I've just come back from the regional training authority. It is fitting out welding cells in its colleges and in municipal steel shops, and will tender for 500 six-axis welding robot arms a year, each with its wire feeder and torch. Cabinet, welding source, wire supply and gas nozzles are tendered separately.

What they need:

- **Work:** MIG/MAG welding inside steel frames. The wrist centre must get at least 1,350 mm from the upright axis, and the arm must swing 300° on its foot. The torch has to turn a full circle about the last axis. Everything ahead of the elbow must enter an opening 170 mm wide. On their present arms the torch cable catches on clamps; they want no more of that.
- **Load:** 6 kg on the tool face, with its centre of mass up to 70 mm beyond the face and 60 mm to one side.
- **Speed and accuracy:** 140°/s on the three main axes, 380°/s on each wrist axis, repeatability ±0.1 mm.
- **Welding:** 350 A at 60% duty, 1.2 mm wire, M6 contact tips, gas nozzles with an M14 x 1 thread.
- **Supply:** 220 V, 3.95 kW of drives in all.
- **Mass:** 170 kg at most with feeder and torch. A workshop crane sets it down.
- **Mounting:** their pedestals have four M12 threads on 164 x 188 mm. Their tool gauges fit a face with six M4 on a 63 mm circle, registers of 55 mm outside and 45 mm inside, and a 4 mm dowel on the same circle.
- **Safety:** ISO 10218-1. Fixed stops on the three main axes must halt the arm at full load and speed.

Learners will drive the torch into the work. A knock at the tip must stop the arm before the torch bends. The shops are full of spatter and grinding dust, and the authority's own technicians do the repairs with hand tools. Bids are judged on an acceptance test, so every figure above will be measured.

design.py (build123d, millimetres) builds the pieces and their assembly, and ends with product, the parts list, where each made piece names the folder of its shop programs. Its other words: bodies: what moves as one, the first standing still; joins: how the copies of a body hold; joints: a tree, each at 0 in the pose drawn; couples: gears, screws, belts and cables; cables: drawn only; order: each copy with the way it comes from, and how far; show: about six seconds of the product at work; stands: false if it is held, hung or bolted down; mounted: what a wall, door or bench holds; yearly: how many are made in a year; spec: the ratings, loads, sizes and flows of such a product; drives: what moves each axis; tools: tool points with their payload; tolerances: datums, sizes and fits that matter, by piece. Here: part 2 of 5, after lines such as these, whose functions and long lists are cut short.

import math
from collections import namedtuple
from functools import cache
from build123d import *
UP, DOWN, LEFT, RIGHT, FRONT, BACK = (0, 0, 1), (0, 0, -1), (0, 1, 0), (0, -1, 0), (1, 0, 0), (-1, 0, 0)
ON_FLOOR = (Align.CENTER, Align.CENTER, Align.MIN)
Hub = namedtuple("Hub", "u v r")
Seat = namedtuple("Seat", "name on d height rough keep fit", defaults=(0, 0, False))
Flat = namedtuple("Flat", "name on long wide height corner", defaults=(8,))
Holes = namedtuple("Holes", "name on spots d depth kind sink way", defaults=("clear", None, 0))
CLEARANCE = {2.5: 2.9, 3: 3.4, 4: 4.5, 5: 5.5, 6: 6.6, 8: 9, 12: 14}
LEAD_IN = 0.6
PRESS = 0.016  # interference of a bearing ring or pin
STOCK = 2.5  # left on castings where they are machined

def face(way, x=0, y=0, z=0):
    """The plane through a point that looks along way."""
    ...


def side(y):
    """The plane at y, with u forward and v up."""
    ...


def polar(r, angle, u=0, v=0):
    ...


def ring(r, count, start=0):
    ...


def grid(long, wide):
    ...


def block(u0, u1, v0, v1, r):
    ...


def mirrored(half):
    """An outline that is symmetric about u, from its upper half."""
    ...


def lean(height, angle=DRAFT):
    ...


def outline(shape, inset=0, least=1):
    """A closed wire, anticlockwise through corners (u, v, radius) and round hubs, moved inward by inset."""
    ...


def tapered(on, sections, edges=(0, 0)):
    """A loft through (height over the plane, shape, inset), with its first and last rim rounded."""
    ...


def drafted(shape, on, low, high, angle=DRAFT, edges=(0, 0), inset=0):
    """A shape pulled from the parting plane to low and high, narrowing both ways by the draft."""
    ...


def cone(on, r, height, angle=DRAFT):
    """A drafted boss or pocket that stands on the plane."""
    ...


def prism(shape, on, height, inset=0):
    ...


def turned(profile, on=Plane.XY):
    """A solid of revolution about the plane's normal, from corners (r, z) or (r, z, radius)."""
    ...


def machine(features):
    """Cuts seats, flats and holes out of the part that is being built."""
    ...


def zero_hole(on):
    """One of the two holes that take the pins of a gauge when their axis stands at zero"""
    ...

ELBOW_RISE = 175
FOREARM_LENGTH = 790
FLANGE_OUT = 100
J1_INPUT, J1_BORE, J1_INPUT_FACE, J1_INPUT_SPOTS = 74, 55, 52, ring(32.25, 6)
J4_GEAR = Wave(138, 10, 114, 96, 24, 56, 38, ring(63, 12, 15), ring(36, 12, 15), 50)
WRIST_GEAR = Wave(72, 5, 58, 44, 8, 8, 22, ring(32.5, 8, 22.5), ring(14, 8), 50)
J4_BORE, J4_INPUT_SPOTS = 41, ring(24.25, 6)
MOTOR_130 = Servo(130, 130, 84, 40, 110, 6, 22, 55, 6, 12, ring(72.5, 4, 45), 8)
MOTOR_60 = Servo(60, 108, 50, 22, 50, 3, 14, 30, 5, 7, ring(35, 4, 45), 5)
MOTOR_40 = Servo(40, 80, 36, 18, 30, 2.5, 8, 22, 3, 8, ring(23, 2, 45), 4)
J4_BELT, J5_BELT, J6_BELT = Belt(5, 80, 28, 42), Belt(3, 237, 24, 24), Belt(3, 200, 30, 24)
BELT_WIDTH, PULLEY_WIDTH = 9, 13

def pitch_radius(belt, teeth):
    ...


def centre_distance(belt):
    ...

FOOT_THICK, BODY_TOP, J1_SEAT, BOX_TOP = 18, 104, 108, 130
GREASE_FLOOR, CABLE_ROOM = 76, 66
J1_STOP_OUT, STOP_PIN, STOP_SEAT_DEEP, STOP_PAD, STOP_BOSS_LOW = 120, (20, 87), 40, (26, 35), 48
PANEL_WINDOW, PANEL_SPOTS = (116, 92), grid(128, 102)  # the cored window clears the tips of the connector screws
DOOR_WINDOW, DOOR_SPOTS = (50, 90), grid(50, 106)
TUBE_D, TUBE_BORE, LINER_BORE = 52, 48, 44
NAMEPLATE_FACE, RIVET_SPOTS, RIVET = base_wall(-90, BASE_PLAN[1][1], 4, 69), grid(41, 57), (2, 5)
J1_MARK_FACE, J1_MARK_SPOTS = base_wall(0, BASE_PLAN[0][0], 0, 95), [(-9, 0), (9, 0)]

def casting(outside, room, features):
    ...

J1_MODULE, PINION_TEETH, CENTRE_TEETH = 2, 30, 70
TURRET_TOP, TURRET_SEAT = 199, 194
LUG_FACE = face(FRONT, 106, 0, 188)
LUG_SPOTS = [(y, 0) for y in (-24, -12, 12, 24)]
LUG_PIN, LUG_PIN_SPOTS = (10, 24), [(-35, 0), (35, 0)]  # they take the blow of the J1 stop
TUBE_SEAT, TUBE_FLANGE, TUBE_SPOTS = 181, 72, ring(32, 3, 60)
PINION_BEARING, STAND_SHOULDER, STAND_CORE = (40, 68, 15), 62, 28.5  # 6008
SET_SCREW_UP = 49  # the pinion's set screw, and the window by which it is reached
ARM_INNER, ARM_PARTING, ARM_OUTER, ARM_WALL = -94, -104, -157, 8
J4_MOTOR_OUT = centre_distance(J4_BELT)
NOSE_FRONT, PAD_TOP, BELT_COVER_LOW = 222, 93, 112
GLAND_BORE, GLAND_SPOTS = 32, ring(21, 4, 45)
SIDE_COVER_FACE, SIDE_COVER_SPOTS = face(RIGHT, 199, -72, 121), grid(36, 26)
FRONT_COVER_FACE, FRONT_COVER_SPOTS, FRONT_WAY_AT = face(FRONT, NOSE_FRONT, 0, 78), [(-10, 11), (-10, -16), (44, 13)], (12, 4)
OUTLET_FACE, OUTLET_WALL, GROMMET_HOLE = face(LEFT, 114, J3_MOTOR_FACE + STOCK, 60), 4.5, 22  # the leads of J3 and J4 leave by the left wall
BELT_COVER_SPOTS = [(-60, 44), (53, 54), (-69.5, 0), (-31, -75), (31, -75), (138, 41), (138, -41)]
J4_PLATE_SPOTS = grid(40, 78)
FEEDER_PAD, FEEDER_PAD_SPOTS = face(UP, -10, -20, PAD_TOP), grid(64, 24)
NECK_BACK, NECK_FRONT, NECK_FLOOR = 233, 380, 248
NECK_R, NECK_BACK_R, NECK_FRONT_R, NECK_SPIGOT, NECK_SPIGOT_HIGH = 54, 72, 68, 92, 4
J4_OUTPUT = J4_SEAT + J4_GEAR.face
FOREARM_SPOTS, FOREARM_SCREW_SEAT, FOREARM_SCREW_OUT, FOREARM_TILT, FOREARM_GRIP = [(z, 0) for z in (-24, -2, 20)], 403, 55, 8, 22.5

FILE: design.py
SCREW_SEATS = {way: Plane(origin=(FOREARM_SCREW_SEAT, way[1] * FOREARM_SCREW_OUT, 0), x_dir=UP, z_dir=(*polar(1, way[1] * FOREARM_TILT), 0)) for way in (RIGHT, LEFT)}
NECK_DOWEL, NECK_DOWEL_UP = (5, 12), -57  # a diamond pin, as the spigot centres the forearm
J4_MARK_OUT = 75
GUARD_D, GUARD_BORE, GUARD_FLANGE, GUARD_THICK = 39, 35, 48, 3

J4_OUTPUT_HOLES = Holes("reducer screws", face(FRONT, NECK_FLOOR + 2), J4_GEAR.output_spots, CLEARANCE[5], NECK_FLOOR + 2 - J4_OUTPUT, sink=(11, 2))
FOREARM_HOLES = [Holes("forearm", seat.offset(-FOREARM_GRIP), FOREARM_SPOTS, 6, 17.5, "tapped") for seat in SCREW_SEATS.values()]
NECK_DOWEL_HOLE = Holes("dowel", face(FRONT, NECK_FRONT, 0, NECK_DOWEL_UP), [(0, 0)], NECK_DOWEL[0], 7, "reamed")
NECK_FEATURES = [
    Seat("spigot end", face(FRONT, NECK_FRONT + NECK_SPIGOT_HIGH), 142, 5, 80),
    Seat("front face and spigot", face(FRONT, NECK_FRONT), 142, NECK_SPIGOT_HIGH, keep=NECK_SPIGOT - 0.04),
    J4_OUTPUT_HOLES, NECK_DOWEL_HOLE,
    Seat("back face", face(BACK, NECK_BACK), 150, 5, 30),
    Seat("reducer pilot", face(BACK, J4_OUTPUT), J4_GEAR.output, J4_OUTPUT - NECK_BACK, 30, fit=True),
    Seat("guard tube recess", face(BACK, J4_OUTPUT + GUARD_THICK + 0.15), GUARD_FLANGE + 0.1, GUARD_THICK + 0.15, 30, fit=True),
    Seat("cable way", face(BACK, NECK_FLOOR + 3), GUARD_BORE + 2, NECK_FLOOR + 3 - J4_OUTPUT, 30),
    Flat("zero plate pad", face(BACK, NECK_BACK + 13, -J4_MARK_OUT - 10), 20, 44, 13),
]
NECK_DRILLED = [*FOREARM_HOLES, zero_hole(face(UP, NECK_BACK + 9, 0, NECK_BACK_R))]


@cache
def neck_outside():
    end = NECK_FRONT + NECK_SPIGOT_HIGH
    with BuildPart() as part:
        add(turned([(0, NECK_BACK - 5), (NECK_BACK_R, NECK_BACK - 5), (NECK_BACK_R, 252, 25), (NECK_R, 296, 70), (NECK_R, 338, 40), (NECK_FRONT_R, 364, 12),
                    (NECK_FRONT_R, end + 5), (0, end + 5)], face(FRONT)))
        add(drafted(block(NECK_BACK - 3.5, end + 3.5, -80, 80, 0), Plane.XY, -80, 80, 1.1), mode=Mode.INTERSECT)
        for angle in (55, 125, 235, 305):  # scoops in the back flange
            add(turned([(0, 238), (44, 246, 24), (44, 300), (0, 300)], face(FRONT, 0, *polar(101, angle))), mode=Mode.SUBTRACT)
        add(drafted(block(352, NECK_FRONT - 1, -NECK_FRONT_R - 2, -50, 3), Plane.XY, -11, 11, 3, (1.5, 1.5)))  # pad at the forearm's seam
        add(drafted(block(NECK_BACK + 0.5, NECK_BACK + 12, -J4_MARK_OUT - 1.5, -60, 1.5), Plane.XY, -11, 11))  # pad of the zero plate
    return part.part


@cache
def neck_room():
    return turned([(0, 220), (16, 220), (16, NECK_FLOOR + 2), (48, NECK_FLOOR + 2, 3), (48, 340, 20), (43, 358, 20), (43, 395), (0, 395)], face(FRONT))


def make_neck():
    return casting(neck_outside(), neck_room(), NECK_FEATURES + NECK_DRILLED)


# ---------------------------------------------------------------- Forearm and its covers

FOREARM_WALL, FORK_GAP, FORK_ROOT, DRIVE_SEAT, RIM = 6, 42, 612, 47, 61
NOSE_R, COVER_OUT, COVER_WALL, COVER_SCREW_SEAT, BOSS_R = 50, 74, 3.5, 66, 6.5
FOREARM_SHAPE = [(393, 46, 10), (399, -53, 10), (600, -28, 400), Hub(FOREARM_LENGTH, 0, NOSE_R), (508, 80, 200), (446, 81, 30)]
BELLY_SHAPE = [(386, 20, 3), (386, -62, 3), (490, -57, 150), (FORK_ROOT + 12, -31, 3), (FORK_ROOT + 12, 20, 3)]
CREST_SHAPE = [(640, 62, 3), (640, 40, 3), (804, 20, 3), (804, 41, 3), (768, 73, 15), (690, 73, 40)]  # raises the cheeks above the arch of the torch cable
CREASE = [Hub(535, -12, 9), Hub(595, -18, -31), Hub(822, 6, 9), Hub(595, -18, 49)]
COVER_SPOTS = [(401, 40), (521, 71), (650, 58), (818, 33), (815, -35), (643, -26), (508, -32), (407, -44)]
J5_MOTOR_AT, J6_MOTOR_AT = [(FOREARM_LENGTH - math.sqrt(centre_distance(belt) ** 2 - z**2), z) for belt, z in ((J5_BELT, 42), (J6_BELT, 38))]
WRIST_PLATE_SPOTS = [(-29, 0), (29, 0), (0, -28)]
MOTOR_WINDOW, FINGER_ROOM = (46, 44), 30  # the window behind a motor is so much longer, for its plugs
SADDLE_AT, SADDLE_SPOTS = (428, -18), [(0, -11), (0, 11)]
NECK_FACE = face(BACK, NECK_FRONT)
NECK_SCREW_HOLES = [Holes("neck screws", seat, FOREARM_SPOTS, CLEARANCE[6], FOREARM_GRIP + 1.5) for seat in SCREW_SEATS.values()]
NECK_SCREW_FLATS = {way: Flat("neck screw seat", Plane(seat.from_local_coords((-2, 6 * way[1], 7)), seat.z_dir, -way[1] * seat.y_dir), 14, 62, 14, 4) for way, seat in SCREW_SEATS.items()}


def cheek(way, out, x=0, z=0):
    """The plane on the right or left cheek, so far out from the middle."""
    return face(way, x, way[1] * out, z)


def on_cheek(way, spots):
    return [(u, -way[1] * v) for u, v in spots]


def cover_holes(way):
    return Holes("cover", cheek(way, RIM), on_cheek(way, COVER_SPOTS), 4, 9, "tapped")


def wrist_gear_holes(way):
    return Holes("reducer", cheek(way, DRIVE_SEAT, FOREARM_LENGTH), WRIST_GEAR.case_spots, 3, DRIVE_SEAT - FORK_GAP + 1, "tapped through")


def wrist_plate_holes(way):
    return Holes("motor plate", cheek(way, DRIVE_SEAT, *(J5_MOTOR_AT if way == RIGHT else J6_MOTOR_AT)), on_cheek(way, WRIST_PLATE_SPOTS), 4, 10, "tapped through")


def saddle_holes(way):
    return Holes("lead saddle", cheek(way, DRIVE_SEAT + 2, *SADDLE_AT), SADDLE_SPOTS, CLEARANCE[4], DRIVE_SEAT + 7 - FORK_GAP, sink=(8, 2))


def cheek_features(way):
    gear, plate, (long, wide) = wrist_gear_holes(way), wrist_plate_holes(way), MOTOR_WINDOW
    near, (x, z) = (J5_MOTOR_AT, J6_MOTOR_AT)[::-way[1]]
    return [
        Flat("cover rim", cheek(way, RIM, 621, 13), 470, 156, 8),
        Seat("reducer face", gear.on, WRIST_GEAR.flange + 2, RIM - DRIVE_SEAT),
        Seat("reducer bore", gear.on.offset(-gear.depth), WRIST_GEAR.body, gear.depth, fit=True),
        Flat("motor plate face", plate.on.shift_origin(plate.on.from_local_coords(on_cheek(way, [(0, -6)])[0])), 82, 60, 4, 6),
        Flat("motor window", cheek(way, FORK_GAP - 6, *near), long, wide, 14, 5),
        Flat("plug window", cheek(way, FORK_GAP - 6, x, z - FINGER_ROOM / 2), long, wide + FINGER_ROOM, 14, 5),
        cover_holes(way), gear, plate, saddle_holes(way),
    ]


FOREARM_FEATURES = [
    *cheek_features(RIGHT), *cheek_features(LEFT),
    Seat("neck face", NECK_FACE, 146, 5, 76),
    Seat("neck pilot", NECK_FACE.offset(-NECK_SPIGOT_HIGH - 1), NECK_SPIGOT, NECK_SPIGOT_HIGH + 1, 76, fit=True),
    Holes("dowel", NECK_FACE, [(0, -NECK_DOWEL_UP)], NECK_DOWEL[0], 6, "reamed"),
]
CHEEK_ZERO_HOLE = zero_hole(face(DOWN, FOREARM_LENGTH, FORK_GAP + 3.2, -NOSE_R))


def screw_bosses(on, low, high, angle, r=BOSS_R):
    return [cone(on.shift_origin(on.from_local_coords(spot)).offset(low), r, high - low, angle) for spot in COVER_SPOTS]


@cache
def forearm_outside():
    parting, rim = side(0), RIM + STOCK
    with BuildPart() as half:
        add(drafted(FOREARM_SHAPE, parting, 0, rim, 1.1, inset=-lean(RIM, 1.1)))
        add(drafted(BELLY_SHAPE, parting, 0, DRIVE_SEAT - 2, 3, (0, 6)))
        add(drafted(CREST_SHAPE, parting, 0, FORK_GAP + FOREARM_WALL, 1.1, (0, 2)))
        add(drafted(block(NECK_FRONT + 7, 400, -52, 45, 3), parting, 0, RIM - 0.5, 1.1) & Solid.make_cylinder(NECK_FRONT_R - 1, 30, face(FRONT, NECK_FRONT)))
        pocket = drafted(FOREARM_SHAPE, side(-rim), DRIVE_SEAT + 1.5 - rim, 0, 2, (2, 0), FOREARM_WALL - 1)
        add(pocket - screw_bosses(parting, DRIVE_SEAT, rim + 1, 2), mode=Mode.SUBTRACT)
        add(drafted(block(NECK_FRONT + 7, FOREARM_SCREW_SEAT + 3.5, -31, 27, 3), parting, 0, RIM - 0.5, 1.1))
    with BuildPart() as part:
        add(half.part)
        mirror(about=Plane.XZ)
        add(Solid.make_cylinder(NECK_FRONT_R, 30, face(FRONT, NECK_FRONT - 10)) & drafted(block(NECK_FRONT - 3.5, 392, -80, 80, 0), parting, -80, 80, 1.1))
    return part.part


def fork_gap():
    return prism(block(FORK_ROOT, FOREARM_LENGTH + 90, -FORK_GAP, FORK_GAP, 30), face(UP, z=-90), 190)


@cache
def forearm_room():
    """The motor room, the way of the torch cable and the gap of the fork."""
    box = [(397, 40, 8), (397, -55, 6), (490, -50, 140), (FORK_ROOT + 40, -19, 3), (FORK_ROOT + 40, 59, 3), (508, 74.5, 190), (448, 75, 25)]
    with BuildPart() as part:
        add(drafted(box, side(0), 5 - FORK_GAP, FORK_GAP - 5, edges=(4, 4)))
        add(fork_gap())
        add(Solid.make_cylinder(40, 50, face(FRONT, NECK_FRONT - 20)))
    return part.part


def make_forearm():
    return casting(forearm_outside(), forearm_room(), [*FOREARM_FEATURES, *NECK_SCREW_FLATS.values(), *NECK_SCREW_HOLES, CHEEK_ZERO_HOLE])


def cover_features(way):
    back = RIGHT if way == LEFT else LEFT
    return [Flat("rim", face(back, 617, way[1] * RIM, 14), 466, 152, STOCK),
            Holes("screws", cheek(way, COVER_OUT + 1), on_cheek(way, COVER_SPOTS), CLEARANCE[4], COVER_OUT + 1 - RIM, sink=(8, COVER_OUT + 1 - COVER_SCREW_SEAT))]


def on_side(way, right_hand):
    return right_hand if way == RIGHT else right_hand.mirror(Plane.XZ)


def cover_outside(way):
    ribs = [((452, 14), (472, 34)), ((466, 8), (502, 42)), ((488, 10), (526, 48)), ((416, -21), (424, -21)), ((438, -22), (446, -22)), ((460, -22), (468, -22))]
    with BuildPart() as part:
        add(tapered(side(0), [(RIM - STOCK, FOREARM_SHAPE, -0.1), (COVER_OUT - 4, FOREARM_SHAPE, 0.6), (COVER_OUT, FOREARM_SHAPE, 5)]))
        add([drafted([Hub(*a, 3.5), Hub(*b, 3.5)], side(0.5 - COVER_OUT), 0, 1.7, 40) for a, b in ribs])
        add(drafted(CREASE, side(0.5 - COVER_OUT), 0, 1.7, 78))
    return on_side(way, part.part)


def cover_room(way, boss=BOSS_R):
    with BuildPart() as part:
        add(tapered(side(0), [(RIM - STOCK, FOREARM_SHAPE, COVER_WALL + 0.3), (COVER_OUT - 6, FOREARM_SHAPE, COVER_WALL + 0.8), (COVER_OUT - COVER_WALL, FOREARM_SHAPE, 7)]))
        add(screw_bosses(side(0), RIM - STOCK - 1, COVER_OUT, -2, boss), mode=Mode.SUBTRACT)
    return on_side(way, part.part)


def make_right_cover():
    return casting(cover_outside(RIGHT), cover_room(RIGHT), cover_features(RIGHT))


def make_left_cover():
    return casting(cover_outside(LEFT), cover_room(LEFT), cover_features(LEFT))


# ---------------------------------------------------------------- Wrist housing, about the wrist centre; the flange looks down

BLOCK_TOP, BLOCK_LOW, DECK, GEAR_ROOM, GEAR_ROOM_D = -48, -78, -6, -12, 63.5
BLOCK_PLAN = [(44, 0, 20), (43, 22, 4), (25, 39, 4), (-25, 39, 4), (-43, 22, 4), (-44, 0, 20), (-43, -22, 4), (-25, -39, 4), (25, -39, 4), (43, -22, 4)]
EAR_SHAPE = [Hub(0, 0, 26), (-30, BLOCK_TOP - 4, 3), (30, BLOCK_TOP - 4, 3)]
EAR_GAP, EAR_SWEEP, WRIST_OUTPUT = 19.5, 126, DRIVE_SEAT - WRIST_GEAR.face
J6_BEARING, EAR_BEARING = (50, 66, 8), (30, 42, 7)  # crossed rollers; 6806
CLAMP_GAP = 0.15  # the seal plate bears on the outer ring of the J6 bearing, not on the housing
CUP_D, CUP_SHOULDER, CUP_FLOOR = 71, 61, 3  # a steel cup backs that ring, and spreads the screws' 42 kN over the casting at 60 MPa
BELL_WIDE, BELL_SPOTS = 38, grid(48, 27)
TORCH_WAY, GUARD_RING_D, GUARD_RING_TOP, EAR_WALL = 35, 37, -6.5, 3.5
INNER_SEAL, EAR_PLUG, SHIM = (GUARD_RING_D, 44, 4), (0, 9, 3), 0.5
SEAL_PLATE_SPOTS = [polar(40.5, corner + a) for corner in (45, 135, 225, 315) for a in (-11, 0, 11)]

SEAL_PLATE_HOLES = Holes("seal plate", face(DOWN, z=BLOCK_LOW), SEAL_PLATE_SPOTS, 3, 8, "tapped")
J5_OUTPUT_HOLES = Holes("J5 reducer screws", face(LEFT, y=1 - EAR_GAP), [polar(14, -a) for a in (0, 45, 90, 135, 180)], CLEARANCE[4], WRIST_OUTPUT - EAR_GAP + 1, sink=(8.5, 12.5))
EAR_PLUG_HOLES = Holes("driver ways", face(LEFT, y=EAR_GAP + EAR_WALL), J5_OUTPUT_HOLES.spots, EAR_PLUG[1], EAR_WALL + 0.5, "reamed")  # capped after the screws
BELL_HOLES = Holes("bell mouth", face(UP, z=DECK), BELL_SPOTS, 3, DECK - GEAR_ROOM, "tapped through")
J6_FILL_HOLE = Holes("J6 grease port", face(LEFT, 0, BLOCK_PLAN[2][1], -62), [(0, 0)], 6, 8.5, "tapped through")
WRIST_FEATURES = [
    Flat("seal plate face", SEAL_PLATE_HOLES.on.offset(-CLAMP_GAP), 104, 96, 5),
    Seat("gear room", face(DOWN, z=GEAR_ROOM), GEAR_ROOM_D, GEAR_ROOM - BLOCK_LOW, 30),
    Seat("guard ring way", face(DOWN, z=DECK + STOCK + 0.5), GUARD_RING_D + 1, DECK + STOCK + 0.5 - GEAR_ROOM, 30),
    Seat("inner seal bore", face(DOWN, z=GEAR_ROOM + INNER_SEAL[2]), INNER_SEAL[1], INNER_SEAL[2], GUARD_RING_D, fit=True),
    Seat("bearing cup bore", face(DOWN, z=BLOCK_LOW + J6_BEARING[2] + CUP_FLOOR), CUP_D, J6_BEARING[2] + CUP_FLOOR - CLAMP_GAP, GEAR_ROOM_D, fit=True),
    SEAL_PLATE_HOLES,
    Seat("left ear face", face(LEFT, y=WRIST_OUTPUT - 0.5), 84, 5),
    Seat("left ear relief", face(LEFT, y=WRIST_OUTPUT + 0.5), EAR_SWEEP, 4, 84),  # clears the cast cheek
    Seat("pinion room", EAR_PLUG_HOLES.on, 40, WRIST_OUTPUT - EAR_GAP - EAR_WALL),
    Seat("ear bearing bore", face(LEFT, y=WRIST_OUTPUT - 0.5 - EAR_BEARING[2]), EAR_BEARING[1] - PRESS, EAR_BEARING[2], 40, fit=True),
    EAR_PLUG_HOLES, J5_OUTPUT_HOLES, J6_FILL_HOLE,
    Seat("right ear face", side(-WRIST_OUTPUT - 1.5), EAR_SWEEP, 5),
    Seat("J5 pilot", side(-WRIST_OUTPUT), WRIST_GEAR.output, 1.5, fit=True),
    Flat("deck", BELL_HOLES.on, 100, BELL_WIDE + 0.6, 6),
    BELL_HOLES,
]
WRIST_DRILLED = [zero_hole(face(BACK, -BLOCK_PLAN[0][0], 0, -62))]  # for J5 and for J6


@cache
def wrist_outside():
    parting = side(0)
    with BuildPart() as part:
        add(prism(BLOCK_PLAN, face(UP, z=BLOCK_LOW - 6), 40) & drafted(block(-60, 60, BLOCK_LOW - 3.5, BLOCK_TOP + 1, 0), parting, -45, 45))
        add(turned([(0, BLOCK_TOP - 2), (38, BLOCK_TOP - 2), (36.5, DECK - 1, 4), (0, DECK)]))
        add(drafted([(38.5, DECK + STOCK, 6), (-38.5, DECK + STOCK, 6), (-43, BLOCK_TOP - 4, 2), (43, BLOCK_TOP - 4, 2)], parting, -22, 22, edges=(1.5, 1.5)))
        add(drafted(EAR_SHAPE, parting, -WRIST_OUTPUT - 2, WRIST_OUTPUT + 3.5, 1.1, inset=-0.8))
    return part.part


def cable_slot():
    return prism(block(-EAR_GAP, EAR_GAP, DECK + STOCK + 0.2, 45, 3), face(FRONT, -45), 90)


@cache
def wrist_room():
    with BuildPart() as part:
        add(turned([(0, BLOCK_LOW - 10), (29, BLOCK_LOW - 10), (29, GEAR_ROOM - 2, 2), (GUARD_RING_D / 2 - STOCK, GEAR_ROOM - 2), (GUARD_RING_D / 2 - STOCK, 0), (0, 0)]))
        add(cable_slot())
    return part.part


def make_wrist_housing():
    return casting(wrist_outside(), wrist_room(), WRIST_FEATURES + WRIST_DRILLED)


# The bell mouth covers the end of the guard ring with a round lip. Behind, where J5 bends furthest, it runs on as a flare that holds the torch cable to a bend of three diameters
BELL_THROAT, BELL_LIP, BELL_RIM, BELL_SCREW_SEAT, BELL_SINK = 34, 8, 31, 4.5, 6.5
FLARE_R, FLARE_SLOPES, FLARE_OUT = 50, (40, 62), 37


def make_bell_mouth():
    throat, (start, end) = BELL_THROAT / 2, FLARE_SLOPES
    with BuildPart() as part:
        with BuildSketch(Plane.XZ):
            add(Face(outline([(throat, 0, 0), (BELL_RIM, 0, 0), (BELL_RIM, BELL_LIP + 1, 3), (throat, BELL_LIP + 1, BELL_LIP)])))
        revolve(axis=Axis.Z)
        with BuildSketch(Plane.YZ):
            with BuildLine():
                flare = JernArc(polar(BELL_LIP, 180 - start, throat + BELL_LIP, 1), polar(1, 90 - start), FLARE_R, start - end)
                crest = JernArc(flare @ 1, flare % 1, (FLARE_OUT - (flare @ 1).X) / (1 + math.cos(math.radians(end))), end - 180)
                Polyline(crest @ 1, (FLARE_OUT, 0), (BELL_RIM - 6, 0), flare @ 0)
            make_face()
        revolve(axis=Axis.Z, revolution_arc=180)
        Box(2 * FLARE_OUT + 2, BELL_WIDE, 60, mode=Mode.INTERSECT)
        machine([Holes("screws", face(UP, z=20), BELL_SPOTS, CLEARANCE[3], 20, sink=(BELL_SINK, 20 - BELL_SCREW_SEAT))])
        with Locations(*((u, v + math.copysign(BELL_SINK / 2, v), BELL_SCREW_SEAT) for u, v in BELL_SPOTS if u > 0)):  # the front counterbores are open to the rim
            Box(2 * BELL_SINK, 2 * BELL_SINK, BELL_LIP, align=(Align.MIN, Align.CENTER, Align.MIN), mode=Mode.SUBTRACT)
    return part.part


# ---------------------------------------------------------------- Foam sleeves round the lower arm

SLEEVE_WALL, SLEEVE_SLIT = 6, 2
# Sections: place along the arm, rear and front edge, outer face.
LOW_SLEEVE = [(140, -88, 74, -191), (428, -73, 54, -186)]
TOP_SLEEVE = [(429, -71, 55, -185), (548, -74, 66, -187)]
SLEEVE_END = Plane(origin=(0, ARM_INNER, 478), z_dir=(0, 0.7, 1))


def sleeve_body(sections, inset):
    shapes = [(z, [(front, ARM_INNER + SLEEVE_WALL, 14), (rear, ARM_INNER + SLEEVE_WALL, 26), (rear, outer, 58), (front, outer, 44)], inset) for z, rear, front, outer in sections]
    return tapered(Plane.XY, shapes)


def sleeve_room(sections):
    """The inside, and the slit by which the sleeve opens."""
    (low, *_), (high, *_) = sections
    return sleeve_body(sections, SLEEVE_WALL) + prism(block(-SLEEVE_SLIT / 2, SLEEVE_SLIT / 2, ARM_INNER - 2, ARM_INNER + SLEEVE_WALL, 0), face(UP, z=low), high - low)


def make_lower_sleeve():
    with BuildPart() as part:
        add(sleeve_body(LOW_SLEEVE, 0))
        add(sleeve_room(LOW_SLEEVE), mode=Mode.SUBTRACT)
    return part.part


def make_upper_sleeve():
    with BuildPart() as part:
        add(sleeve_body(TOP_SLEEVE, 0))
        add(sleeve_room(TOP_SLEEVE), mode=Mode.SUBTRACT)
        split(bisect_by=SLEEVE_END, keep=Keep.BOTTOM)
    return part.part


# ---------------------------------------------------------------- Turned pieces

# A turned piece: its outside and its bore as (r, z) from the low end to the high end, the holes drilled in it, and its threads as (male, d, pitch, from, to).
Round = namedtuple("Round", "outside bore holes threads", defaults=((), ()))


def round_piece(sizes):
    with BuildPart() as part:
        with BuildSketch(Plane.XZ):
            Polygon(*sizes.outside, *reversed(sizes.bore), align=None)
        revolve(axis=Axis.Z)
        machine(sizes.holes)
    return part.part


def round_threads(sizes):
    return [{"male": male, "d": d, "pitch": pitch, "from": (0, 0, a), "to": (0, 0, b)} for male, d, pitch, a, b in sizes.threads]


# ---------------------------------------------------------------- Gears of J1

GEAR_WIDTH, PINION_WIDTH, CENTRE_PILOT, BACKLASH = 12, 14, 2, 0.06
CENTRE_GEAR_LOW = J1_SEAT + J1_INPUT_FACE - CENTRE_PILOT
PINION_LOW = CENTRE_GEAR_LOW - 1
PINION_SHOULDER, PINION_LENGTH, PINION_GRIP = TURRET_SEAT - PINION_LOW, 111, 48
KEYWAY_DEEP = 2.8
CENTRE_GEAR_HOLES = Holes("input shaft screws", face(UP, z=GEAR_WIDTH), J1_INPUT_SPOTS, CLEARANCE[4], GEAR_WIDTH - CENTRE_PILOT, sink=(7.5, 4.5))
PINION_SET_HOLE = Holes("set screw", face(FRONT, (PINION_BEARING[0] + PRESS - 1) / 2, 0, PINION_SHOULDER + SET_SCREW_UP), [(0, 0)], 6, 7, "tapped through")


def tooth_gaps(teeth, width):
    """Between involute teeth of 20 degrees, the first of which lies on the x axis."""
    pitch, pressure = J1_MODULE * teeth / 2, math.radians(20)
    base, root, beyond = pitch * math.cos(pressure), pitch - 1.25 * J1_MODULE, pitch + 1.1 * J1_MODULE

    def half_gap(r):
        roll = math.acos(min(base / r, 1))
        return math.degrees((math.pi * J1_MODULE + 2 * BACKLASH) / (4 * pitch) - math.tan(pressure) + pressure + math.tan(roll) - roll)

    radii = [root + (beyond - root) * k / 4 for k in range(5)]
    rising, falling = ([Vector(polar(r, 180 / teeth + way * half_gap(r))) for r in radii[::-way]] for way in (-1, 1))
    gap = Wire([Edge.make_spline(rising), Edge.make_line(rising[-1], falling[0]), Edge.make_spline(falling), Edge.make_line(falling[-1], rising[0])])
    return [Solid.extrude(Face(gap), (0, 0, width)).rotate(Axis.Z, 360 * k / teeth) for k in range(teeth)]


CENTRE_TIP, PINION_TIP, JOURNAL, SHAFT_BORE = J1_MODULE * (CENTRE_TEETH + 2) / 2, J1_MODULE * (PINION_TEETH + 2) / 2, (PINION_BEARING[0] + PRESS) / 2, MOTOR_130.shaft / 2
JOURNAL_LENGTH, PINION_RELIEF = 16, 15  # the relief lets the broach run out
CENTRE_BLANK = Round([(CENTRE_TIP, 0), (CENTRE_TIP, GEAR_WIDTH)],
                     [(J1_INPUT / 2 + 0.5, 0), (J1_INPUT / 2, 0.5), (J1_INPUT / 2, CENTRE_PILOT), (J1_BORE / 2, CENTRE_PILOT), (J1_BORE / 2, GEAR_WIDTH)], [CENTRE_GEAR_HOLES])
PINION_BLANK = Round([(PINION_TIP, 0), (PINION_TIP, PINION_WIDTH), (JOURNAL + 3, PINION_WIDTH), (JOURNAL + 3, PINION_SHOULDER), (JOURNAL, PINION_SHOULDER),
                      (JOURNAL, PINION_SHOULDER + JOURNAL_LENGTH), (JOURNAL - 0.5, PINION_SHOULDER + JOURNAL_LENGTH + 2), (JOURNAL - 0.5, PINION_LENGTH - 0.5), (JOURNAL - 1, PINION_LENGTH)],
                     [(PINION_RELIEF, 0), (PINION_RELIEF, PINION_LENGTH - PINION_GRIP), (SHAFT_BORE, PINION_LENGTH - PINION_GRIP), (SHAFT_BORE, PINION_LENGTH - LEAD_IN),
                      (SHAFT_BORE + LEAD_IN, PINION_LENGTH)], [PINION_SET_HOLE])


def make_centre_gear():
    with BuildPart() as part:
        add(round_piece(CENTRE_BLANK))
        add(tooth_gaps(CENTRE_TEETH, GEAR_WIDTH), mode=Mode.SUBTRACT)
    return part.part


def make_motor_pinion():
    with BuildPart() as part:
        add(round_piece(PINION_BLANK))
        add(tooth_gaps(PINION_TEETH, PINION_WIDTH), mode=Mode.SUBTRACT)
        Box(SHAFT_BORE + KEYWAY_DEEP, MOTOR_130.key, PINION_LENGTH, align=(Align.MIN, Align.CENTER, Align.MIN), mode=Mode.SUBTRACT)
    return part.part


# ---------------------------------------------------------------- Tubes, tool flange and torch


def flanged_tube(d, bore, low, high, flange, thick, holes=()):
    """A tube from low to high, with a flange that seats on z = 0."""
    r = d / 2
    outside = [(r - 0.5, low), (r, low + 1.5), (r, 0), (flange / 2, 0), (flange / 2, thick), *([(r, thick), (r, high - 1.5), (r - 0.5, high)] if high > thick else [])]
    return Round(outside, [(bore / 2 + 0.6, low), (bore / 2, low + 0.6), (bore / 2, high - 0.6), (bore / 2 + 0.6, high)], holes)


TUBE_THICK, GUARD_END = 4, 152
TUBE_SCREW_HOLES = Holes("turret screws", face(UP, z=TUBE_THICK), TUBE_SPOTS, CLEARANCE[4], TUBE_THICK)
CABLE_TUBE = flanged_tube(TUBE_D, TUBE_BORE, TUBE_SEAT - TURRET_TOP, TUBE_SEAT - CABLE_ROOM, TUBE_FLANGE, TUBE_THICK, [TUBE_SCREW_HOLES])
GUARD_TUBE = flanged_tube(GUARD_D, GUARD_BORE, GUARD_END - J4_OUTPUT, GUARD_THICK, GUARD_FLANGE, GUARD_THICK)

PIN_R, PIN_CHAMFER = STOP_PIN[0] / 2 - 0.02, 1.5
BENDING_PIN = Round([(PIN_R - PIN_CHAMFER, 0), (PIN_R, PIN_CHAMFER), (PIN_R, STOP_PIN[1] - PIN_CHAMFER), (PIN_R - PIN_CHAMFER, STOP_PIN[1])], [(0, 0), (0, STOP_PIN[1])],
                    [Holes("puller", face(UP, z=STOP_PIN[1]), [(0, 0)], 8, 14, "tapped")])

GLAND_THICK, GLAND_HIGH = 5, 13
GLAND = Round([(25, 0), (25, GLAND_THICK - 1), (24, GLAND_THICK), (17.4, GLAND_THICK), (17.4, GLAND_HIGH - 0.4), (17, GLAND_HIGH)],
              [(GLAND_BORE / 2, 0), (GLAND_BORE / 2 - 1, 1), (GLAND_BORE / 2 - 1, GLAND_HIGH - 1), (GLAND_BORE / 2, GLAND_HIGH)],
              [Holes("elbow screws", face(UP, z=GLAND_THICK), GLAND_SPOTS, CLEARANCE[4], GLAND_THICK)])

# The tool flange, from its face up: registers of 55 h7 and 45 H7, six M4, and a 4 H7 hole for the dowel that clocks the tool.
REGISTER, INNER_REGISTER, REGISTER_HIGH, FLANGE_D, FLANGE_THICK, SEAL_TRACK = 55, 45, 3, 72, 10, 55
BEARING_UP, RING_GEAR_LOW = FLANGE_OUT + BLOCK_LOW, -27
HUB_TOP = FLANGE_OUT + RING_GEAR_LOW - 3
TOOL_CIRCLE, TOOL_DOWEL, TOOL_DOWEL_OUT = 31.5, (4, 30), 6
TOOL_SPOTS, TOOL_DOWEL_SPOT, RING_GEAR_SPOTS = ring(TOOL_CIRCLE, 6, 22.5), [(TOOL_CIRCLE, 0)], ring(21.1, 10)
TOOL_HOLES = Holes("tool screws", face(DOWN), TOOL_SPOTS, 4, FLANGE_THICK, "tapped through")
TOOL_DOWEL_HOLE = Holes("tool dowel", face(DOWN), TOOL_DOWEL_SPOT, TOOL_DOWEL[0], TOOL_DOWEL_OUT + 1, "reamed")
RING_GEAR_HOLES = Holes("ring gear", face(UP, z=HUB_TOP), RING_GEAR_SPOTS, 2.5, 9, "tapped")
FLANGE_ZERO_HOLE = zero_hole(face(BACK, -FLANGE_D / 2, 0, FLANGE_THICK / 2))

TOOL_FLANGE = Round([(REGISTER / 2 - 0.52, -REGISTER_HIGH), (REGISTER / 2 - 0.02, 0.5 - REGISTER_HIGH), (REGISTER / 2 - 0.02, 0), (FLANGE_D / 2, 0), (FLANGE_D / 2, FLANGE_THICK),
                     (SEAL_TRACK / 2, FLANGE_THICK), (SEAL_TRACK / 2, BEARING_UP - 1.5), (SEAL_TRACK / 2 - 0.5, BEARING_UP), (J6_BEARING[0] / 2, BEARING_UP),
                     (J6_BEARING[0] / 2, HUB_TOP - 0.5), (J6_BEARING[0] / 2 - 0.5, HUB_TOP)],
                    [(INNER_REGISTER / 2 + 0.5, -REGISTER_HIGH), (INNER_REGISTER / 2, 0.5 - REGISTER_HIGH), (INNER_REGISTER / 2, 3), (TORCH_WAY / 2, 3), (TORCH_WAY / 2, HUB_TOP)],
                    [TOOL_HOLES, TOOL_DOWEL_HOLE, RING_GEAR_HOLES, FLANGE_ZERO_HOLE])
BEARING_CUP = Round([(CUP_D / 2 - 0.01, 2 * CLAMP_GAP), (CUP_D / 2 - 0.01, J6_BEARING[2] + CUP_FLOOR - 0.3), (CUP_D / 2 - 0.31, J6_BEARING[2] + CUP_FLOOR)],
                    [(J6_BEARING[1] / 2 + 0.5, 2 * CLAMP_GAP), (J6_BEARING[1] / 2, 2 * CLAMP_GAP + 0.5), (J6_BEARING[1] / 2, J6_BEARING[2]), (CUP_SHOULDER / 2, J6_BEARING[2]),
                     (CUP_SHOULDER / 2, J6_BEARING[2] + CUP_FLOOR)])
SPACER_LENGTH = RING_GEAR_LOW - SHIM - BLOCK_LOW - J6_BEARING[2]
SPACER = Round([(27.5, 0), (27.5, SPACER_LENGTH)], [(25.53, 0), (25.03, 0.5), (25.03, SPACER_LENGTH - 0.5), (25.53, SPACER_LENGTH)])

# The guard ring turns with the ring gear and runs in the inner seal: it keeps the torch cable off the bevel gears, and their grease in
GUARD_RING_LENGTH = GUARD_RING_TOP + FLANGE_OUT - HUB_TOP
GUARD_RING = Round([(GUARD_RING_D / 2 - 0.02, -GUARD_RING_LENGTH), (GUARD_RING_D / 2 - 0.02, -1.2), (GUARD_RING_D / 2 - 0.42, 0)],
                   [(TORCH_WAY / 2, -GUARD_RING_LENGTH), (TORCH_WAY / 2, -0.2), (TORCH_WAY / 2 + 0.2, 0)])

# The torch, from the tool flange down. Each joint has a spigot and a dowel, so that the bent neck always points the same way.
ADAPTER_HIGH, ADAPTER_SPIGOT, SENSOR_LENGTH, SENSOR_LID, BODY_SPIGOT, SPIGOT_HIGH = 18, 42, 80, 4, 30, 6
SENSOR_GROOVES = ring(33.3, 8, 22.5)
ADAPTER_FACE = face(DOWN, z=-ADAPTER_HIGH)
ADAPTER_HOLES = Holes("flange screws", ADAPTER_FACE, TOOL_SPOTS, CLEARANCE[4], ADAPTER_HIGH, sink=(7.5, 10))
SENSOR_MOUNT_HOLES = Holes("shock sensor", ADAPTER_FACE, SENSOR_GROOVES[1::2], 3, 10, "tapped")
ADAPTER = Round([(ADAPTER_SPIGOT / 2 - 0.51, -ADAPTER_HIGH - SPIGOT_HIGH), (ADAPTER_SPIGOT / 2 - 0.01, 0.5 - ADAPTER_HIGH - SPIGOT_HIGH), (ADAPTER_SPIGOT / 2 - 0.01, -ADAPTER_HIGH),
                 (37, -ADAPTER_HIGH), (37.5, 0.5 - ADAPTER_HIGH), (37.5, -2), (35.5, 0)],
                [(15, -ADAPTER_HIGH - SPIGOT_HIGH), (15, -REGISTER_HIGH - 0.5), (REGISTER / 2, -REGISTER_HIGH - 0.5), (REGISTER / 2, -0.5), (REGISTER / 2 + 0.5, 0)],
                [ADAPTER_HOLES, SENSOR_MOUNT_HOLES, Holes("tool dowel", ADAPTER_FACE, TOOL_DOWEL_SPOT, TOOL_DOWEL[0], ADAPTER_HIGH + 0.5, "reamed")])
BODY_LENGTH, BODY_D, PLUG_D, COLLAR, NUT_THREAD, NUT_LENGTH = 54, 50, 22, 4, 32, 30
SLEEVE_LIP, BODY_FLANGE, BODY_FACE, BODY_DOWEL = 3, 58, 8, (3, 10)  # the sensor's sleeve is a union nut over the body's flange
BODY_DOWEL_HOLE = Holes("dowel", face(UP, z=BODY_FACE), [(-20, 0)], BODY_DOWEL[0], BODY_DOWEL[1] / 2, "reamed")
CONE_ANGLE, CONE_LENGTH = 15, 6  # the nut drives the plug's cone into the body's, which takes up all play
CONE_R = PLUG_D / 2 + lean(CONE_LENGTH, CONE_ANGLE)
# The body is an aluminium shell, which leads the plug's heat off into the air and the sensor; a thin core of laminate parts it from the live plug and carries the nut's thread
CORE_D, CORE_TOP, SHELL_LOW = 25, 20, -35
TORCH_BODY = Round([(19.5, SHELL_LOW), (BODY_D / 2, -25), (BODY_D / 2, SLEEVE_LIP), (BODY_FLANGE / 2, SLEEVE_LIP), (BODY_FLANGE / 2, BODY_FACE), (BODY_SPIGOT / 2 - 0.01, BODY_FACE),
                    (BODY_SPIGOT / 2 - 0.01, BODY_FACE + SPIGOT_HIGH - 0.5), (BODY_SPIGOT / 2 - 0.51, BODY_FACE + SPIGOT_HIGH)],
                   [(CORE_D / 2 + LEAD_IN, SHELL_LOW), (CORE_D / 2, SHELL_LOW + LEAD_IN), (CORE_D / 2, BODY_FACE + SPIGOT_HIGH)], [BODY_DOWEL_HOLE])
TORCH_CORE = Round([(NUT_THREAD / 2 - 1, -BODY_LENGTH), (NUT_THREAD / 2, 1 - BODY_LENGTH), (NUT_THREAD / 2, -41), (NUT_THREAD / 2 - 1.2, -41), (NUT_THREAD / 2 - 1.2, -38), (18.5, -38),
                    (18.5, SHELL_LOW), (CORE_D / 2 - 0.03, SHELL_LOW), (CORE_D / 2 - 0.03, CORE_TOP - 0.4), (CORE_D / 2 - 0.43, CORE_TOP)],
                   [(CONE_R, -BODY_LENGTH), (PLUG_D / 2, CONE_LENGTH - BODY_LENGTH), (PLUG_D / 2, CORE_TOP)], threads=[(True, NUT_THREAD, 1.5, -BODY_LENGTH, -41)])
# The neck is a copper tube in a steel jacket, under an insulating sleeve. The jacket stays hard when the ends are soldered: the neck yields at 250 N on the tip,
# and the shock sensor trips at 130 N at most
TORCH_TUBE, TORCH_WALL, JACKET_D, JACKET_WALL, NECK_SLEEVE = 11, 2.5, 14, 1.2, 16
LAP, JACKET_SHORT, PLUG_NOSE, PLUG_NOSE_LOW = 12, 6, 18, -10
# The torch cable's nipple screws into the plug and is locked by a set screw; a pin in a keyway clocks the neck
PLUG_LENGTH, PLUG_WAY, NIPPLE_THREAD, NIPPLE_REACH, NIPPLE_HIGH, KEY_PIN, KEY_OUT = 48, 7, (14, 1, 10), 20, 20, (3, 6), 1.5
NIPPLE_NOSE = NIPPLE_THREAD[0] - NIPPLE_THREAD[1]
KEY_PIN_HOLE = Holes("key pin", face(FRONT, PLUG_D / 2, 0, 10), [(0, 0)], KEY_PIN[0], KEY_PIN[1] - KEY_OUT, "reamed")
NIPPLE_SET_HOLE = Holes("set screw", face(BACK, -PLUG_D / 2, 0, PLUG_LENGTH - 15.5), [(0, 0)], 4, 5, "tapped through")
KEY_WIDE, KEY_TO, KEY_LONG = KEY_PIN[0] + 0.02, PLUG_D / 2 + KEY_OUT - 0.3, 12.5  # to the centre of the keyway's round end
NECK_PLUG = Round([(PLUG_NOSE / 2, PLUG_NOSE_LOW), (PLUG_NOSE / 2, -COLLAR), (CONE_R + lean(1, CONE_ANGLE), -COLLAR), (CONE_R + lean(1, CONE_ANGLE), -1),
                   (PLUG_D / 2 - 0.02, CONE_LENGTH + lean(0.02, 90 - CONE_ANGLE)), (PLUG_D / 2 - 0.02, PLUG_LENGTH - 0.5), (PLUG_D / 2 - 0.52, PLUG_LENGTH)],
                  [(JACKET_D / 2 + 0.05, PLUG_NOSE_LOW), (JACKET_D / 2 + 0.05, LAP - COLLAR - JACKET_SHORT), (TORCH_TUBE / 2 + 0.05, LAP - COLLAR - JACKET_SHORT),
                   (TORCH_TUBE / 2 + 0.05, LAP - COLLAR), (PLUG_WAY / 2, LAP - COLLAR), (PLUG_WAY / 2, PLUG_LENGTH - NIPPLE_REACH - 1),
                   (NIPPLE_NOSE / 2, PLUG_LENGTH - NIPPLE_REACH - 1), (NIPPLE_NOSE / 2, PLUG_LENGTH - NIPPLE_THREAD[2] - 2), (NIPPLE_THREAD[0] / 2, PLUG_LENGTH - NIPPLE_THREAD[2] - 2),
                   (NIPPLE_THREAD[0] / 2, PLUG_LENGTH)],
                  [KEY_PIN_HOLE, NIPPLE_SET_HOLE], [(False, *NIPPLE_THREAD[:2], PLUG_LENGTH, PLUG_LENGTH - NIPPLE_THREAD[2] - 2)])
NUT_FLOOR, NUT_FLUTE, NUT_FLUTE_LONG, NUT_FLUTES = 9, 8, 17, ring(21.8, 12)
NECK_NUT = Round([(16.5, 0), (18.5, 2), (18.5, NUT_LENGTH - 2)],
                 [(PLUG_NOSE / 2 + 0.5, 0), (PLUG_NOSE / 2 + 0.5, NUT_FLOOR), (NUT_THREAD / 2 + 0.3, NUT_FLOOR), (NUT_THREAD / 2 + 0.3, NUT_FLOOR + 3.5),
                  (NUT_THREAD / 2, NUT_FLOOR + 3.5), (NUT_THREAD / 2, NUT_LENGTH - 2)],
                 threads=[(False, NUT_THREAD, 1.5, NUT_LENGTH - 2, NUT_FLOOR + 3.5)])
# The holder takes an insulated screw-on gas nozzle, M14 x 1, against its shoulder; the ports lie ahead of that thread, inside the nozzle.
HOLDER_LENGTH, HOLDER_LAP, HOLDER_NOSE, NOZZLE_THREAD, TIP_SHANK = 22, 10, 12, 14, 6
GAS_PORTS = [Holes("gas ports", face(way, HOLDER_NOSE / 2 * way[0], HOLDER_NOSE / 2 * way[1], -13), [(0, 0)], 2, HOLDER_NOSE) for way in (FRONT, LEFT)]
TIP_HOLDER = Round([(5, -HOLDER_LENGTH), (HOLDER_NOSE / 2, 3 - HOLDER_LENGTH), (HOLDER_NOSE / 2, -11), (NOZZLE_THREAD / 2 - 0.5, -11), (NOZZLE_THREAD / 2, -10.5), (NOZZLE_THREAD / 2, -5),
                    (6.3, -5), (6.3, -2), (NECK_SLEEVE / 2, -2), (NECK_SLEEVE / 2, HOLDER_LAP)],
                   [(3, -HOLDER_LENGTH), (3, TIP_SHANK + 1.5 - HOLDER_LENGTH), (PLUG_WAY / 2, TIP_SHANK + 1.5 - HOLDER_LENGTH), (PLUG_WAY / 2, 0), (TORCH_TUBE / 2 + 0.05, 0),
                    (TORCH_TUBE / 2 + 0.05, JACKET_SHORT), (JACKET_D / 2 + 0.05, JACKET_SHORT), (JACKET_D / 2 + 0.05, HOLDER_LAP)],
                   GAS_PORTS, [(False, 6, 1, -HOLDER_LENGTH, TIP_SHANK + 1.5 - HOLDER_LENGTH), (True, NOZZLE_THREAD, 1, -11, -5)])


def make_cable_tube():
    return round_piece(CABLE_TUBE)


def make_guard_tube():
    return round_piece(GUARD_TUBE)


def make_stop_pin():
    return round_piece(BENDING_PIN)


def make_harness_gland():
    return round_piece(GLAND)


def make_tool_flange():
    return round_piece(TOOL_FLANGE)


def make_bearing_cup():
    return round_piece(BEARING_CUP)


def make_bearing_spacer():
    return round_piece(SPACER)


def make_guard_ring():
    return round_piece(GUARD_RING)


def make_torch_adapter():
    return round_piece(ADAPTER)


def make_torch_body():
    return round_piece(TORCH_BODY)


def make_torch_core():
    with BuildPart() as part:
        add(round_piece(TORCH_CORE))
        add(prism([Hub(0, 0, KEY_WIDE / 2), Hub(KEY_TO, 0, KEY_WIDE / 2)], face(UP, z=-BODY_LENGTH), KEY_LONG), mode=Mode.SUBTRACT)
    return part.part


def make_neck_plug():
    return round_piece(NECK_PLUG)


def make_neck_nut():
    with BuildPart() as part:
        add(round_piece(NECK_NUT))
        with Locations(*NUT_FLUTES):
            Cylinder(NUT_FLUTE / 2, NUT_FLUTE_LONG, align=ON_FLOOR, mode=Mode.SUBTRACT)
    return part.part


def make_tip_holder():
    return round_piece(TIP_HOLDER)


TORCH_STRAIGHT, TORCH_BEND_R, TORCH_BEND, TORCH_END = 100, 50, 31, 56


def swan_neck(outside, bore, start=0, short=0):
    """A tube along the neck, from start to so far short of its end."""
    with BuildPart() as part:
        with BuildLine(Plane.XZ):
            straight = Line((0, -start), (0, -TORCH_STRAIGHT))
            JernArc(straight @ 1, straight % 1, TORCH_BEND_R, -TORCH_BEND)
            PolarLine(polar(TORCH_BEND_R, -TORCH_BEND, -TORCH_BEND_R, -TORCH_STRAIGHT), TORCH_END - short, -90 - TORCH_BEND)
        with BuildSketch(Plane.XY.offset(-start)):
            Circle(outside / 2)
            Circle(bore / 2, mode=Mode.SUBTRACT)
        sweep()
    return part.part


def make_torch_neck():
    return swan_neck(TORCH_TUBE, TORCH_TUBE - 2 * TORCH_WALL)


def make_neck_jacket():
    return swan_neck(JACKET_D, JACKET_D - 2 * JACKET_WALL, JACKET_SHORT, JACKET_SHORT)


def make_neck_sleeve():
    return swan_neck(NECK_SLEEVE, JACKET_D, LAP - COLLAR - PLUG_NOSE_LOW, HOLDER_LAP)


# ---------------------------------------------------------------- Pulleys and belts

TOOTH = {3: (0.38, 1.15, 2, 0.8), 5: (0.57, 2.1, 3, 1.1)}  # HTD: land under the pitch line, depth, groove width, back over the pitch line
J4_PULLEY_LENGTH, ROOT_PLAY = 18, 0.1
J4_PULLEY_HOLES = Holes("input shaft screws", face(UP, z=J4_PULLEY_LENGTH), J4_INPUT_SPOTS, CLEARANCE[3], J4_PULLEY_LENGTH - 2, sink=(6, 6))
J4_PULLEY_R = pitch_radius(J4_BELT, J4_BELT.driven) - TOOTH[5][0]
J4_PULLEY = Round([(J4_PULLEY_R, 0), (J4_PULLEY_R, J4_PULLEY_LENGTH)],
                  [(J4_GEAR.input / 2 + 0.5, 0), (J4_GEAR.input / 2, 0.5), (J4_GEAR.input / 2, 2), (J4_BORE / 2, 2), (J4_BORE / 2, J4_PULLEY_LENGTH)], [J4_PULLEY_HOLES])
J4_GROOVE_LENGTH, J4_TIP_ROUND = 13, 0.5  # the tips of an HTD 5M pulley (ISO 13050) are rounded for the fillets of the belt's teeth


def pulley_grooves(pitch, teeth, on, length):
    land, depth, width, _ = TOOTH[pitch]
    bottom = pitch * teeth / math.tau - land - depth - ROOT_PLAY + width / 2
    return [prism([Hub(*polar(bottom, a), width / 2), Hub(*polar(bottom + width, a), width / 2)], on, length) for a in (360 * k / teeth for k in range(teeth))]


def make_hollow_pulley():
    with BuildPart() as part:
        add(round_piece(J4_PULLEY))
        add(pulley_grooves(J4_BELT.pitch, J4_BELT.driven, face(UP, z=J4_PULLEY_LENGTH - J4_GROOVE_LENGTH), J4_GROOVE_LENGTH), mode=Mode.SUBTRACT)
        flanks = part.faces().filter_by(GeomType.PLANE).filter_by(Axis.Z, reverse=True)
        fillet([e for e in flanks.edges().filter_by(Axis.Z) if math.hypot(e.center().X, e.center().Y) > J4_PULLEY_R - J4_TIP_ROUND], J4_TIP_ROUND)
    return part.part


def pulley_set_hole(pitch, teeth, bore):
    root = pitch * teeth / math.tau - TOOTH[pitch][0] - TOOTH[pitch][1] - ROOT_PLAY
    return Holes("set screw", face(BACK, -root, 0, PULLEY_WIDTH / 2), [(0, 0)], 3, root - bore / 2 + 0.5, "tapped through")


def make_pulley(pitch, teeth, bore, key, open_end=False):
    """With a flange at each end, or with none at the outer end, over which the belt slides on."""
    tips, rim = pitch * teeth / math.tau - TOOTH[pitch][0], 1.5
    top = PULLEY_WIDTH if open_end else PULLEY_WIDTH - rim
    with BuildPart() as part:
        add(turned([(bore / 2, 0), (tips + 2, 0), (tips + 2, rim), (tips, rim), (tips, top), *([] if open_end else [(tips + 2, top), (tips + 2, PULLEY_WIDTH)]), (bore / 2, PULLEY_WIDTH)]))
        add(pulley_grooves(pitch, teeth, face(UP, z=rim), top - rim), mode=Mode.SUBTRACT)
        Box(bore / 2 + key / 2, key, PULLEY_WIDTH, align=(Align.MIN, Align.CENTER, Align.MIN), mode=Mode.SUBTRACT)
        hole = pulley_set_hole(pitch, teeth, bore)
        machine([hole._replace(on=hole.on.offset(3), depth=hole.depth + 3)])
    return part.part


def make_belt(belt):
    """Round the motor's pulley at the origin and the reducer's on the x axis."""
    land, depth, width, back = TOOTH[belt.pitch]
    r1, r2, span = pitch_radius(belt, belt.motor), pitch_radius(belt, belt.driven), centre_distance(belt)
    slope = math.asin((r2 - r1) / span)
    first, run, half = r1 * (math.pi / 2 - slope), span * math.cos(slope), belt.pitch * belt.teeth / 2

    def spot(s, h):
        if s < first:
            return -(r1 + h) * math.cos(s / r1), (r1 + h) * math.sin(s / r1)
        if s < first + run:
            return (s - first) * math.cos(slope) - (r1 + h) * math.sin(slope), (s - first) * math.sin(slope) + (r1 + h) * math.cos(slope)
        return span + (r2 + h) * math.cos((half - s) / r2), (r2 + h) * math.sin((half - s) / r2)

    tooth = [(-0.48 * width, 0), (-0.22 * width, 0.9 * depth), (0.22 * width, 0.9 * depth), (0.48 * width, 0)]
    upper = [spot(s, -land - h) for k in range(belt.teeth // 2 + 1) for u, h in tooth if 0 < (s := k * belt.pitch + u) < half]
    section = Face(outline([Hub(0, 0, r1 + back), Hub(span, 0, r2 + back)]), [Wire.make_polygon(upper + [(x, -y) for x, y in reversed(upper)])])
    with BuildPart() as part:
        extrude(section, amount=BELT_WIDTH, dir=UP)
    return part.part


# ---------------------------------------------------------------- Milled pieces

SEAL_PLATE_THICK, J6_SEAL = 11, (SEAL_TRACK, 68, 8)
SEAL_PLATE_PLAN = mirrored([(43.5, 22, 4), (25, 39, 4), (-25, 39, 4), (-43.5, 22, 4)])
SEAL_PLATE_FEATURES = [
    Seat("shaft way", face(UP, z=-0.5), 61, SEAL_PLATE_THICK + 0.5),
    Seat("seal bore", face(UP, z=SEAL_PLATE_THICK - J6_SEAL[2]), J6_SEAL[1], J6_SEAL[2], 61, fit=True),
    Holes("wrist screws", face(UP, z=SEAL_PLATE_THICK), SEAL_PLATE_SPOTS, CLEARANCE[3], SEAL_PLATE_THICK, sink=(6, 2)),
]


def make_seal_plate():
    with BuildPart() as part:
        extrude(Face(outline(SEAL_PLATE_PLAN)), amount=SEAL_PLATE_THICK, dir=UP)
        machine(SEAL_PLATE_FEATURES)
    return part.part


# ---------------------------------------------------------------- Sheet pieces

# A laser-cut piece: round holes (spots, d), windows as outlines, holes drilled after cutting, a foot bent up along the x axis as (x0, x1, length, spots, d), and an engraved tick from end to end.
Sheet = namedtuple("Sheet", "thick shape holes windows drilled foot tick", defaults=((), (), (), None, None))
TICK_WIDE, TICK_DEEP = 0.2, 0.3


def slots(spots, width, travel=3):
    return [[Hub(u - travel / 2, v, width / 2), Hub(u + travel / 2, v, width / 2)] for u, v in spots]


SOCKET_PLACES, SOCKET_SPOTS, SOCKET_CUT_OUT = (-37, 37), grid(32, 83), (35, 65)  # heavy-duty connectors of size 10B
PANEL_THICK, DOOR_THICK, PLATE_THICK, HARNESS_THICK, BRACKET_THICK, J4_PLATE_THICK = 4, 3, 3, 4, 5, 6
SOCKET_HOLES = Holes("connectors", face(UP, z=PANEL_THICK), [(u + at, v) for at in SOCKET_PLACES for u, v in SOCKET_SPOTS], 4, PANEL_THICK, "tapped through")
REAR_PANEL = Sheet(PANEL_THICK, block(-72, 72, -61, 61, 5), [(PANEL_SPOTS, CLEARANCE[5])],
                   [[(at + u, v, 2) for u, v in grid(*SOCKET_CUT_OUT)] for at in SOCKET_PLACES], [SOCKET_HOLES])
HOLDER_AT, BOARD_AT = -15, 30
HOLDER_SPOTS, BOARD_SPOTS = [(0, HOLDER_AT - 15), (0, HOLDER_AT + 15)], [(-18, BOARD_AT), (18, BOARD_AT)]
STANDOFF_HOLES = Holes("standoffs", face(UP, z=DOOR_THICK), BOARD_SPOTS, 4.2, DOOR_THICK)
HOLDER_HOLES = Holes("cell holder", face(DOWN), [(u, -v) for u, v in HOLDER_SPOTS], 3, DOOR_THICK, "tapped through")
BATTERY_DOOR = Sheet(DOOR_THICK, block(-34, 34, -60, 60, 5), [(DOOR_SPOTS, CLEARANCE[4])], (), [STANDOFF_HOLES, HOLDER_HOLES])
# The lug's finger has square flanks where it meets the stop pin
LUG_THICK, LUG_DROP, FINGER_WIDE, FINGER_LONG = 20, LUG_FACE.origin.Z - BOX_TOP - 2, 19, 15
LUG_HALF = [(FINGER_WIDE / 2, -LUG_DROP, 2), (FINGER_WIDE / 2, FINGER_LONG - LUG_DROP, 10), (22, -11, 8), (45, -11, 3), (45, 10, 3)]
STOP_LUG = Sheet(LUG_THICK, LUG_HALF + [(-u, v, r) for u, v, r in reversed(LUG_HALF)],
                 drilled=[Holes("turret screws", face(UP, z=LUG_THICK), LUG_SPOTS, CLEARANCE[6], LUG_THICK), Holes("pins", face(DOWN), LUG_PIN_SPOTS, LUG_PIN[0], LUG_PIN[1] / 2 + 1, "reamed")])
NAMEPLATE = Sheet(1, block(-24, 24, -32, 32, 2), [(RIVET_SPOTS, RIVET[0] + 0.3)])
ZERO_PLATE = Sheet(1, block(-4.5, 4.5, -10, 10, 1), tick=((-4.5, 0), (4.5, 0)))
BASE_ZERO_PLATE = Sheet(1, block(-14, 14, -6, 6, 1), [(J1_MARK_SPOTS, CLEARANCE[3])], tick=((0, -2), (0, 6)))
TORCH_CABLE_HOLE, FEEDER_LEAD_AT = 40, (-42, 14)
BELT_COVER = Sheet(PLATE_THICK, [(73, 52, 6), (54, 62, 6), (-51, 62, 6), (-74, 38, 10), (-74, -38, 10), (-33, -81, 10), (33, -81, 10), (73, -56, 6), (J4_MOTOR_OUT + 35, -49, 15),
                                 (J4_MOTOR_OUT + 35, 49, 15)], [(BELT_COVER_SPOTS, CLEARANCE[4]), ([(0, 0)], TORCH_CABLE_HOLE), ([FEEDER_LEAD_AT], GROMMET_HOLE)])
SIDE_COVER = Sheet(PLATE_THICK, block(-24, 24, -19, 19, 3), [(SIDE_COVER_SPOTS, CLEARANCE[4])])
FRONT_COVER = Sheet(PLATE_THICK, [(72, 19, 2), (-18, 19, 3), (-18, -26, 3), (12, -26, 5)], [(FRONT_COVER_SPOTS, CLEARANCE[4])])
J4_MOTOR_HOLES = Holes("J4 motor", face(UP, z=J4_PLATE_THICK), MOTOR_60.spots, 5, J4_PLATE_THICK, "tapped through")
J4_PLATE = Sheet(J4_PLATE_THICK, block(-33, 33, -48, 48, 5), [([(0, 0)], MOTOR_60.pilot + 0.3)], slots(J4_PLATE_SPOTS, 6), [J4_MOTOR_HOLES])
WRIST_PLATE = Sheet(PLATE_THICK, [(37, 7, 3), (22, 22, 3), (-22, 22, 3), (-37, 7, 3), (-37, -7, 3), (-9, -34.5, 3), (9, -34.5, 3), (37, -7, 3)],
                    [([(0, 0)], MOTOR_40.pilot + 0.3), (MOTOR_40.spots, CLEARANCE[4])], slots(WRIST_PLATE_SPOTS, CLEARANCE[4], 6))

FEEDER_AT, FEEDER_BACK = -70, 14  # the middle of the feeder along the forearm, and its mounting face
FEEDER_SPOTS, GAS_HOSE_AT = grid(110, 96), (19, 235)
BRACKET_BEND = PAD_TOP + 2 * BRACKET_THICK
FEEDER_UP = ELBOW_RISE + 12 - BRACKET_BEND
# The feeder is live while it welds: a plate and four bushes part it from the bracket, and a window keeps the bracket 12 clear of its outlet
INSULATOR_THICK, BUSH_D, BUSH_FLANGE, FEEDER_MOTOR_DOWN = 5, 9, 3, 22
BRACKET_FACE = FEEDER_BACK + INSULATOR_THICK
INSULATOR = Sheet(INSULATOR_THICK, block(-82, 77, -74, 71, 6), [(FEEDER_SPOTS, CLEARANCE[6]), ([(0, -FEEDER_MOTOR_DOWN)], 68)])
OUTLET_WINDOW = block(-6, 64, ELBOW_RISE - BRACKET_BEND - 28, ELBOW_RISE - BRACKET_BEND + 28, 10)
FEEDER_BRACKET = Sheet(BRACKET_THICK, [(35, 0, 0), (35, 8, 3), (92, 8, 5), (92, 155, 8), (-140, 155, 8), (-140, 8, 8), (-55, 8, 3), (-55, 0, 0)],
                       [([(FEEDER_AT + u, FEEDER_UP + v) for u, v in FEEDER_SPOTS], BUSH_D + 0.3), ([(FEEDER_AT, FEEDER_UP - FEEDER_MOTOR_DOWN)], 80),
                        ([(GAS_HOSE_AT[0], GAS_HOSE_AT[1] - BRACKET_BEND)], GROMMET_HOLE)], [OUTLET_WINDOW],
                       foot=(-55, 35, 57, [(u + FEEDER_PAD.origin.X, BRACKET_FACE - BRACKET_THICK - FEEDER_PAD.origin.Y - v) for u, v in FEEDER_PAD_SPOTS], CLEARANCE[6]))
GUIDE_BEND, GUIDE_INLET, GUIDE_GAS = 440, (10, 22), (-26, 22)
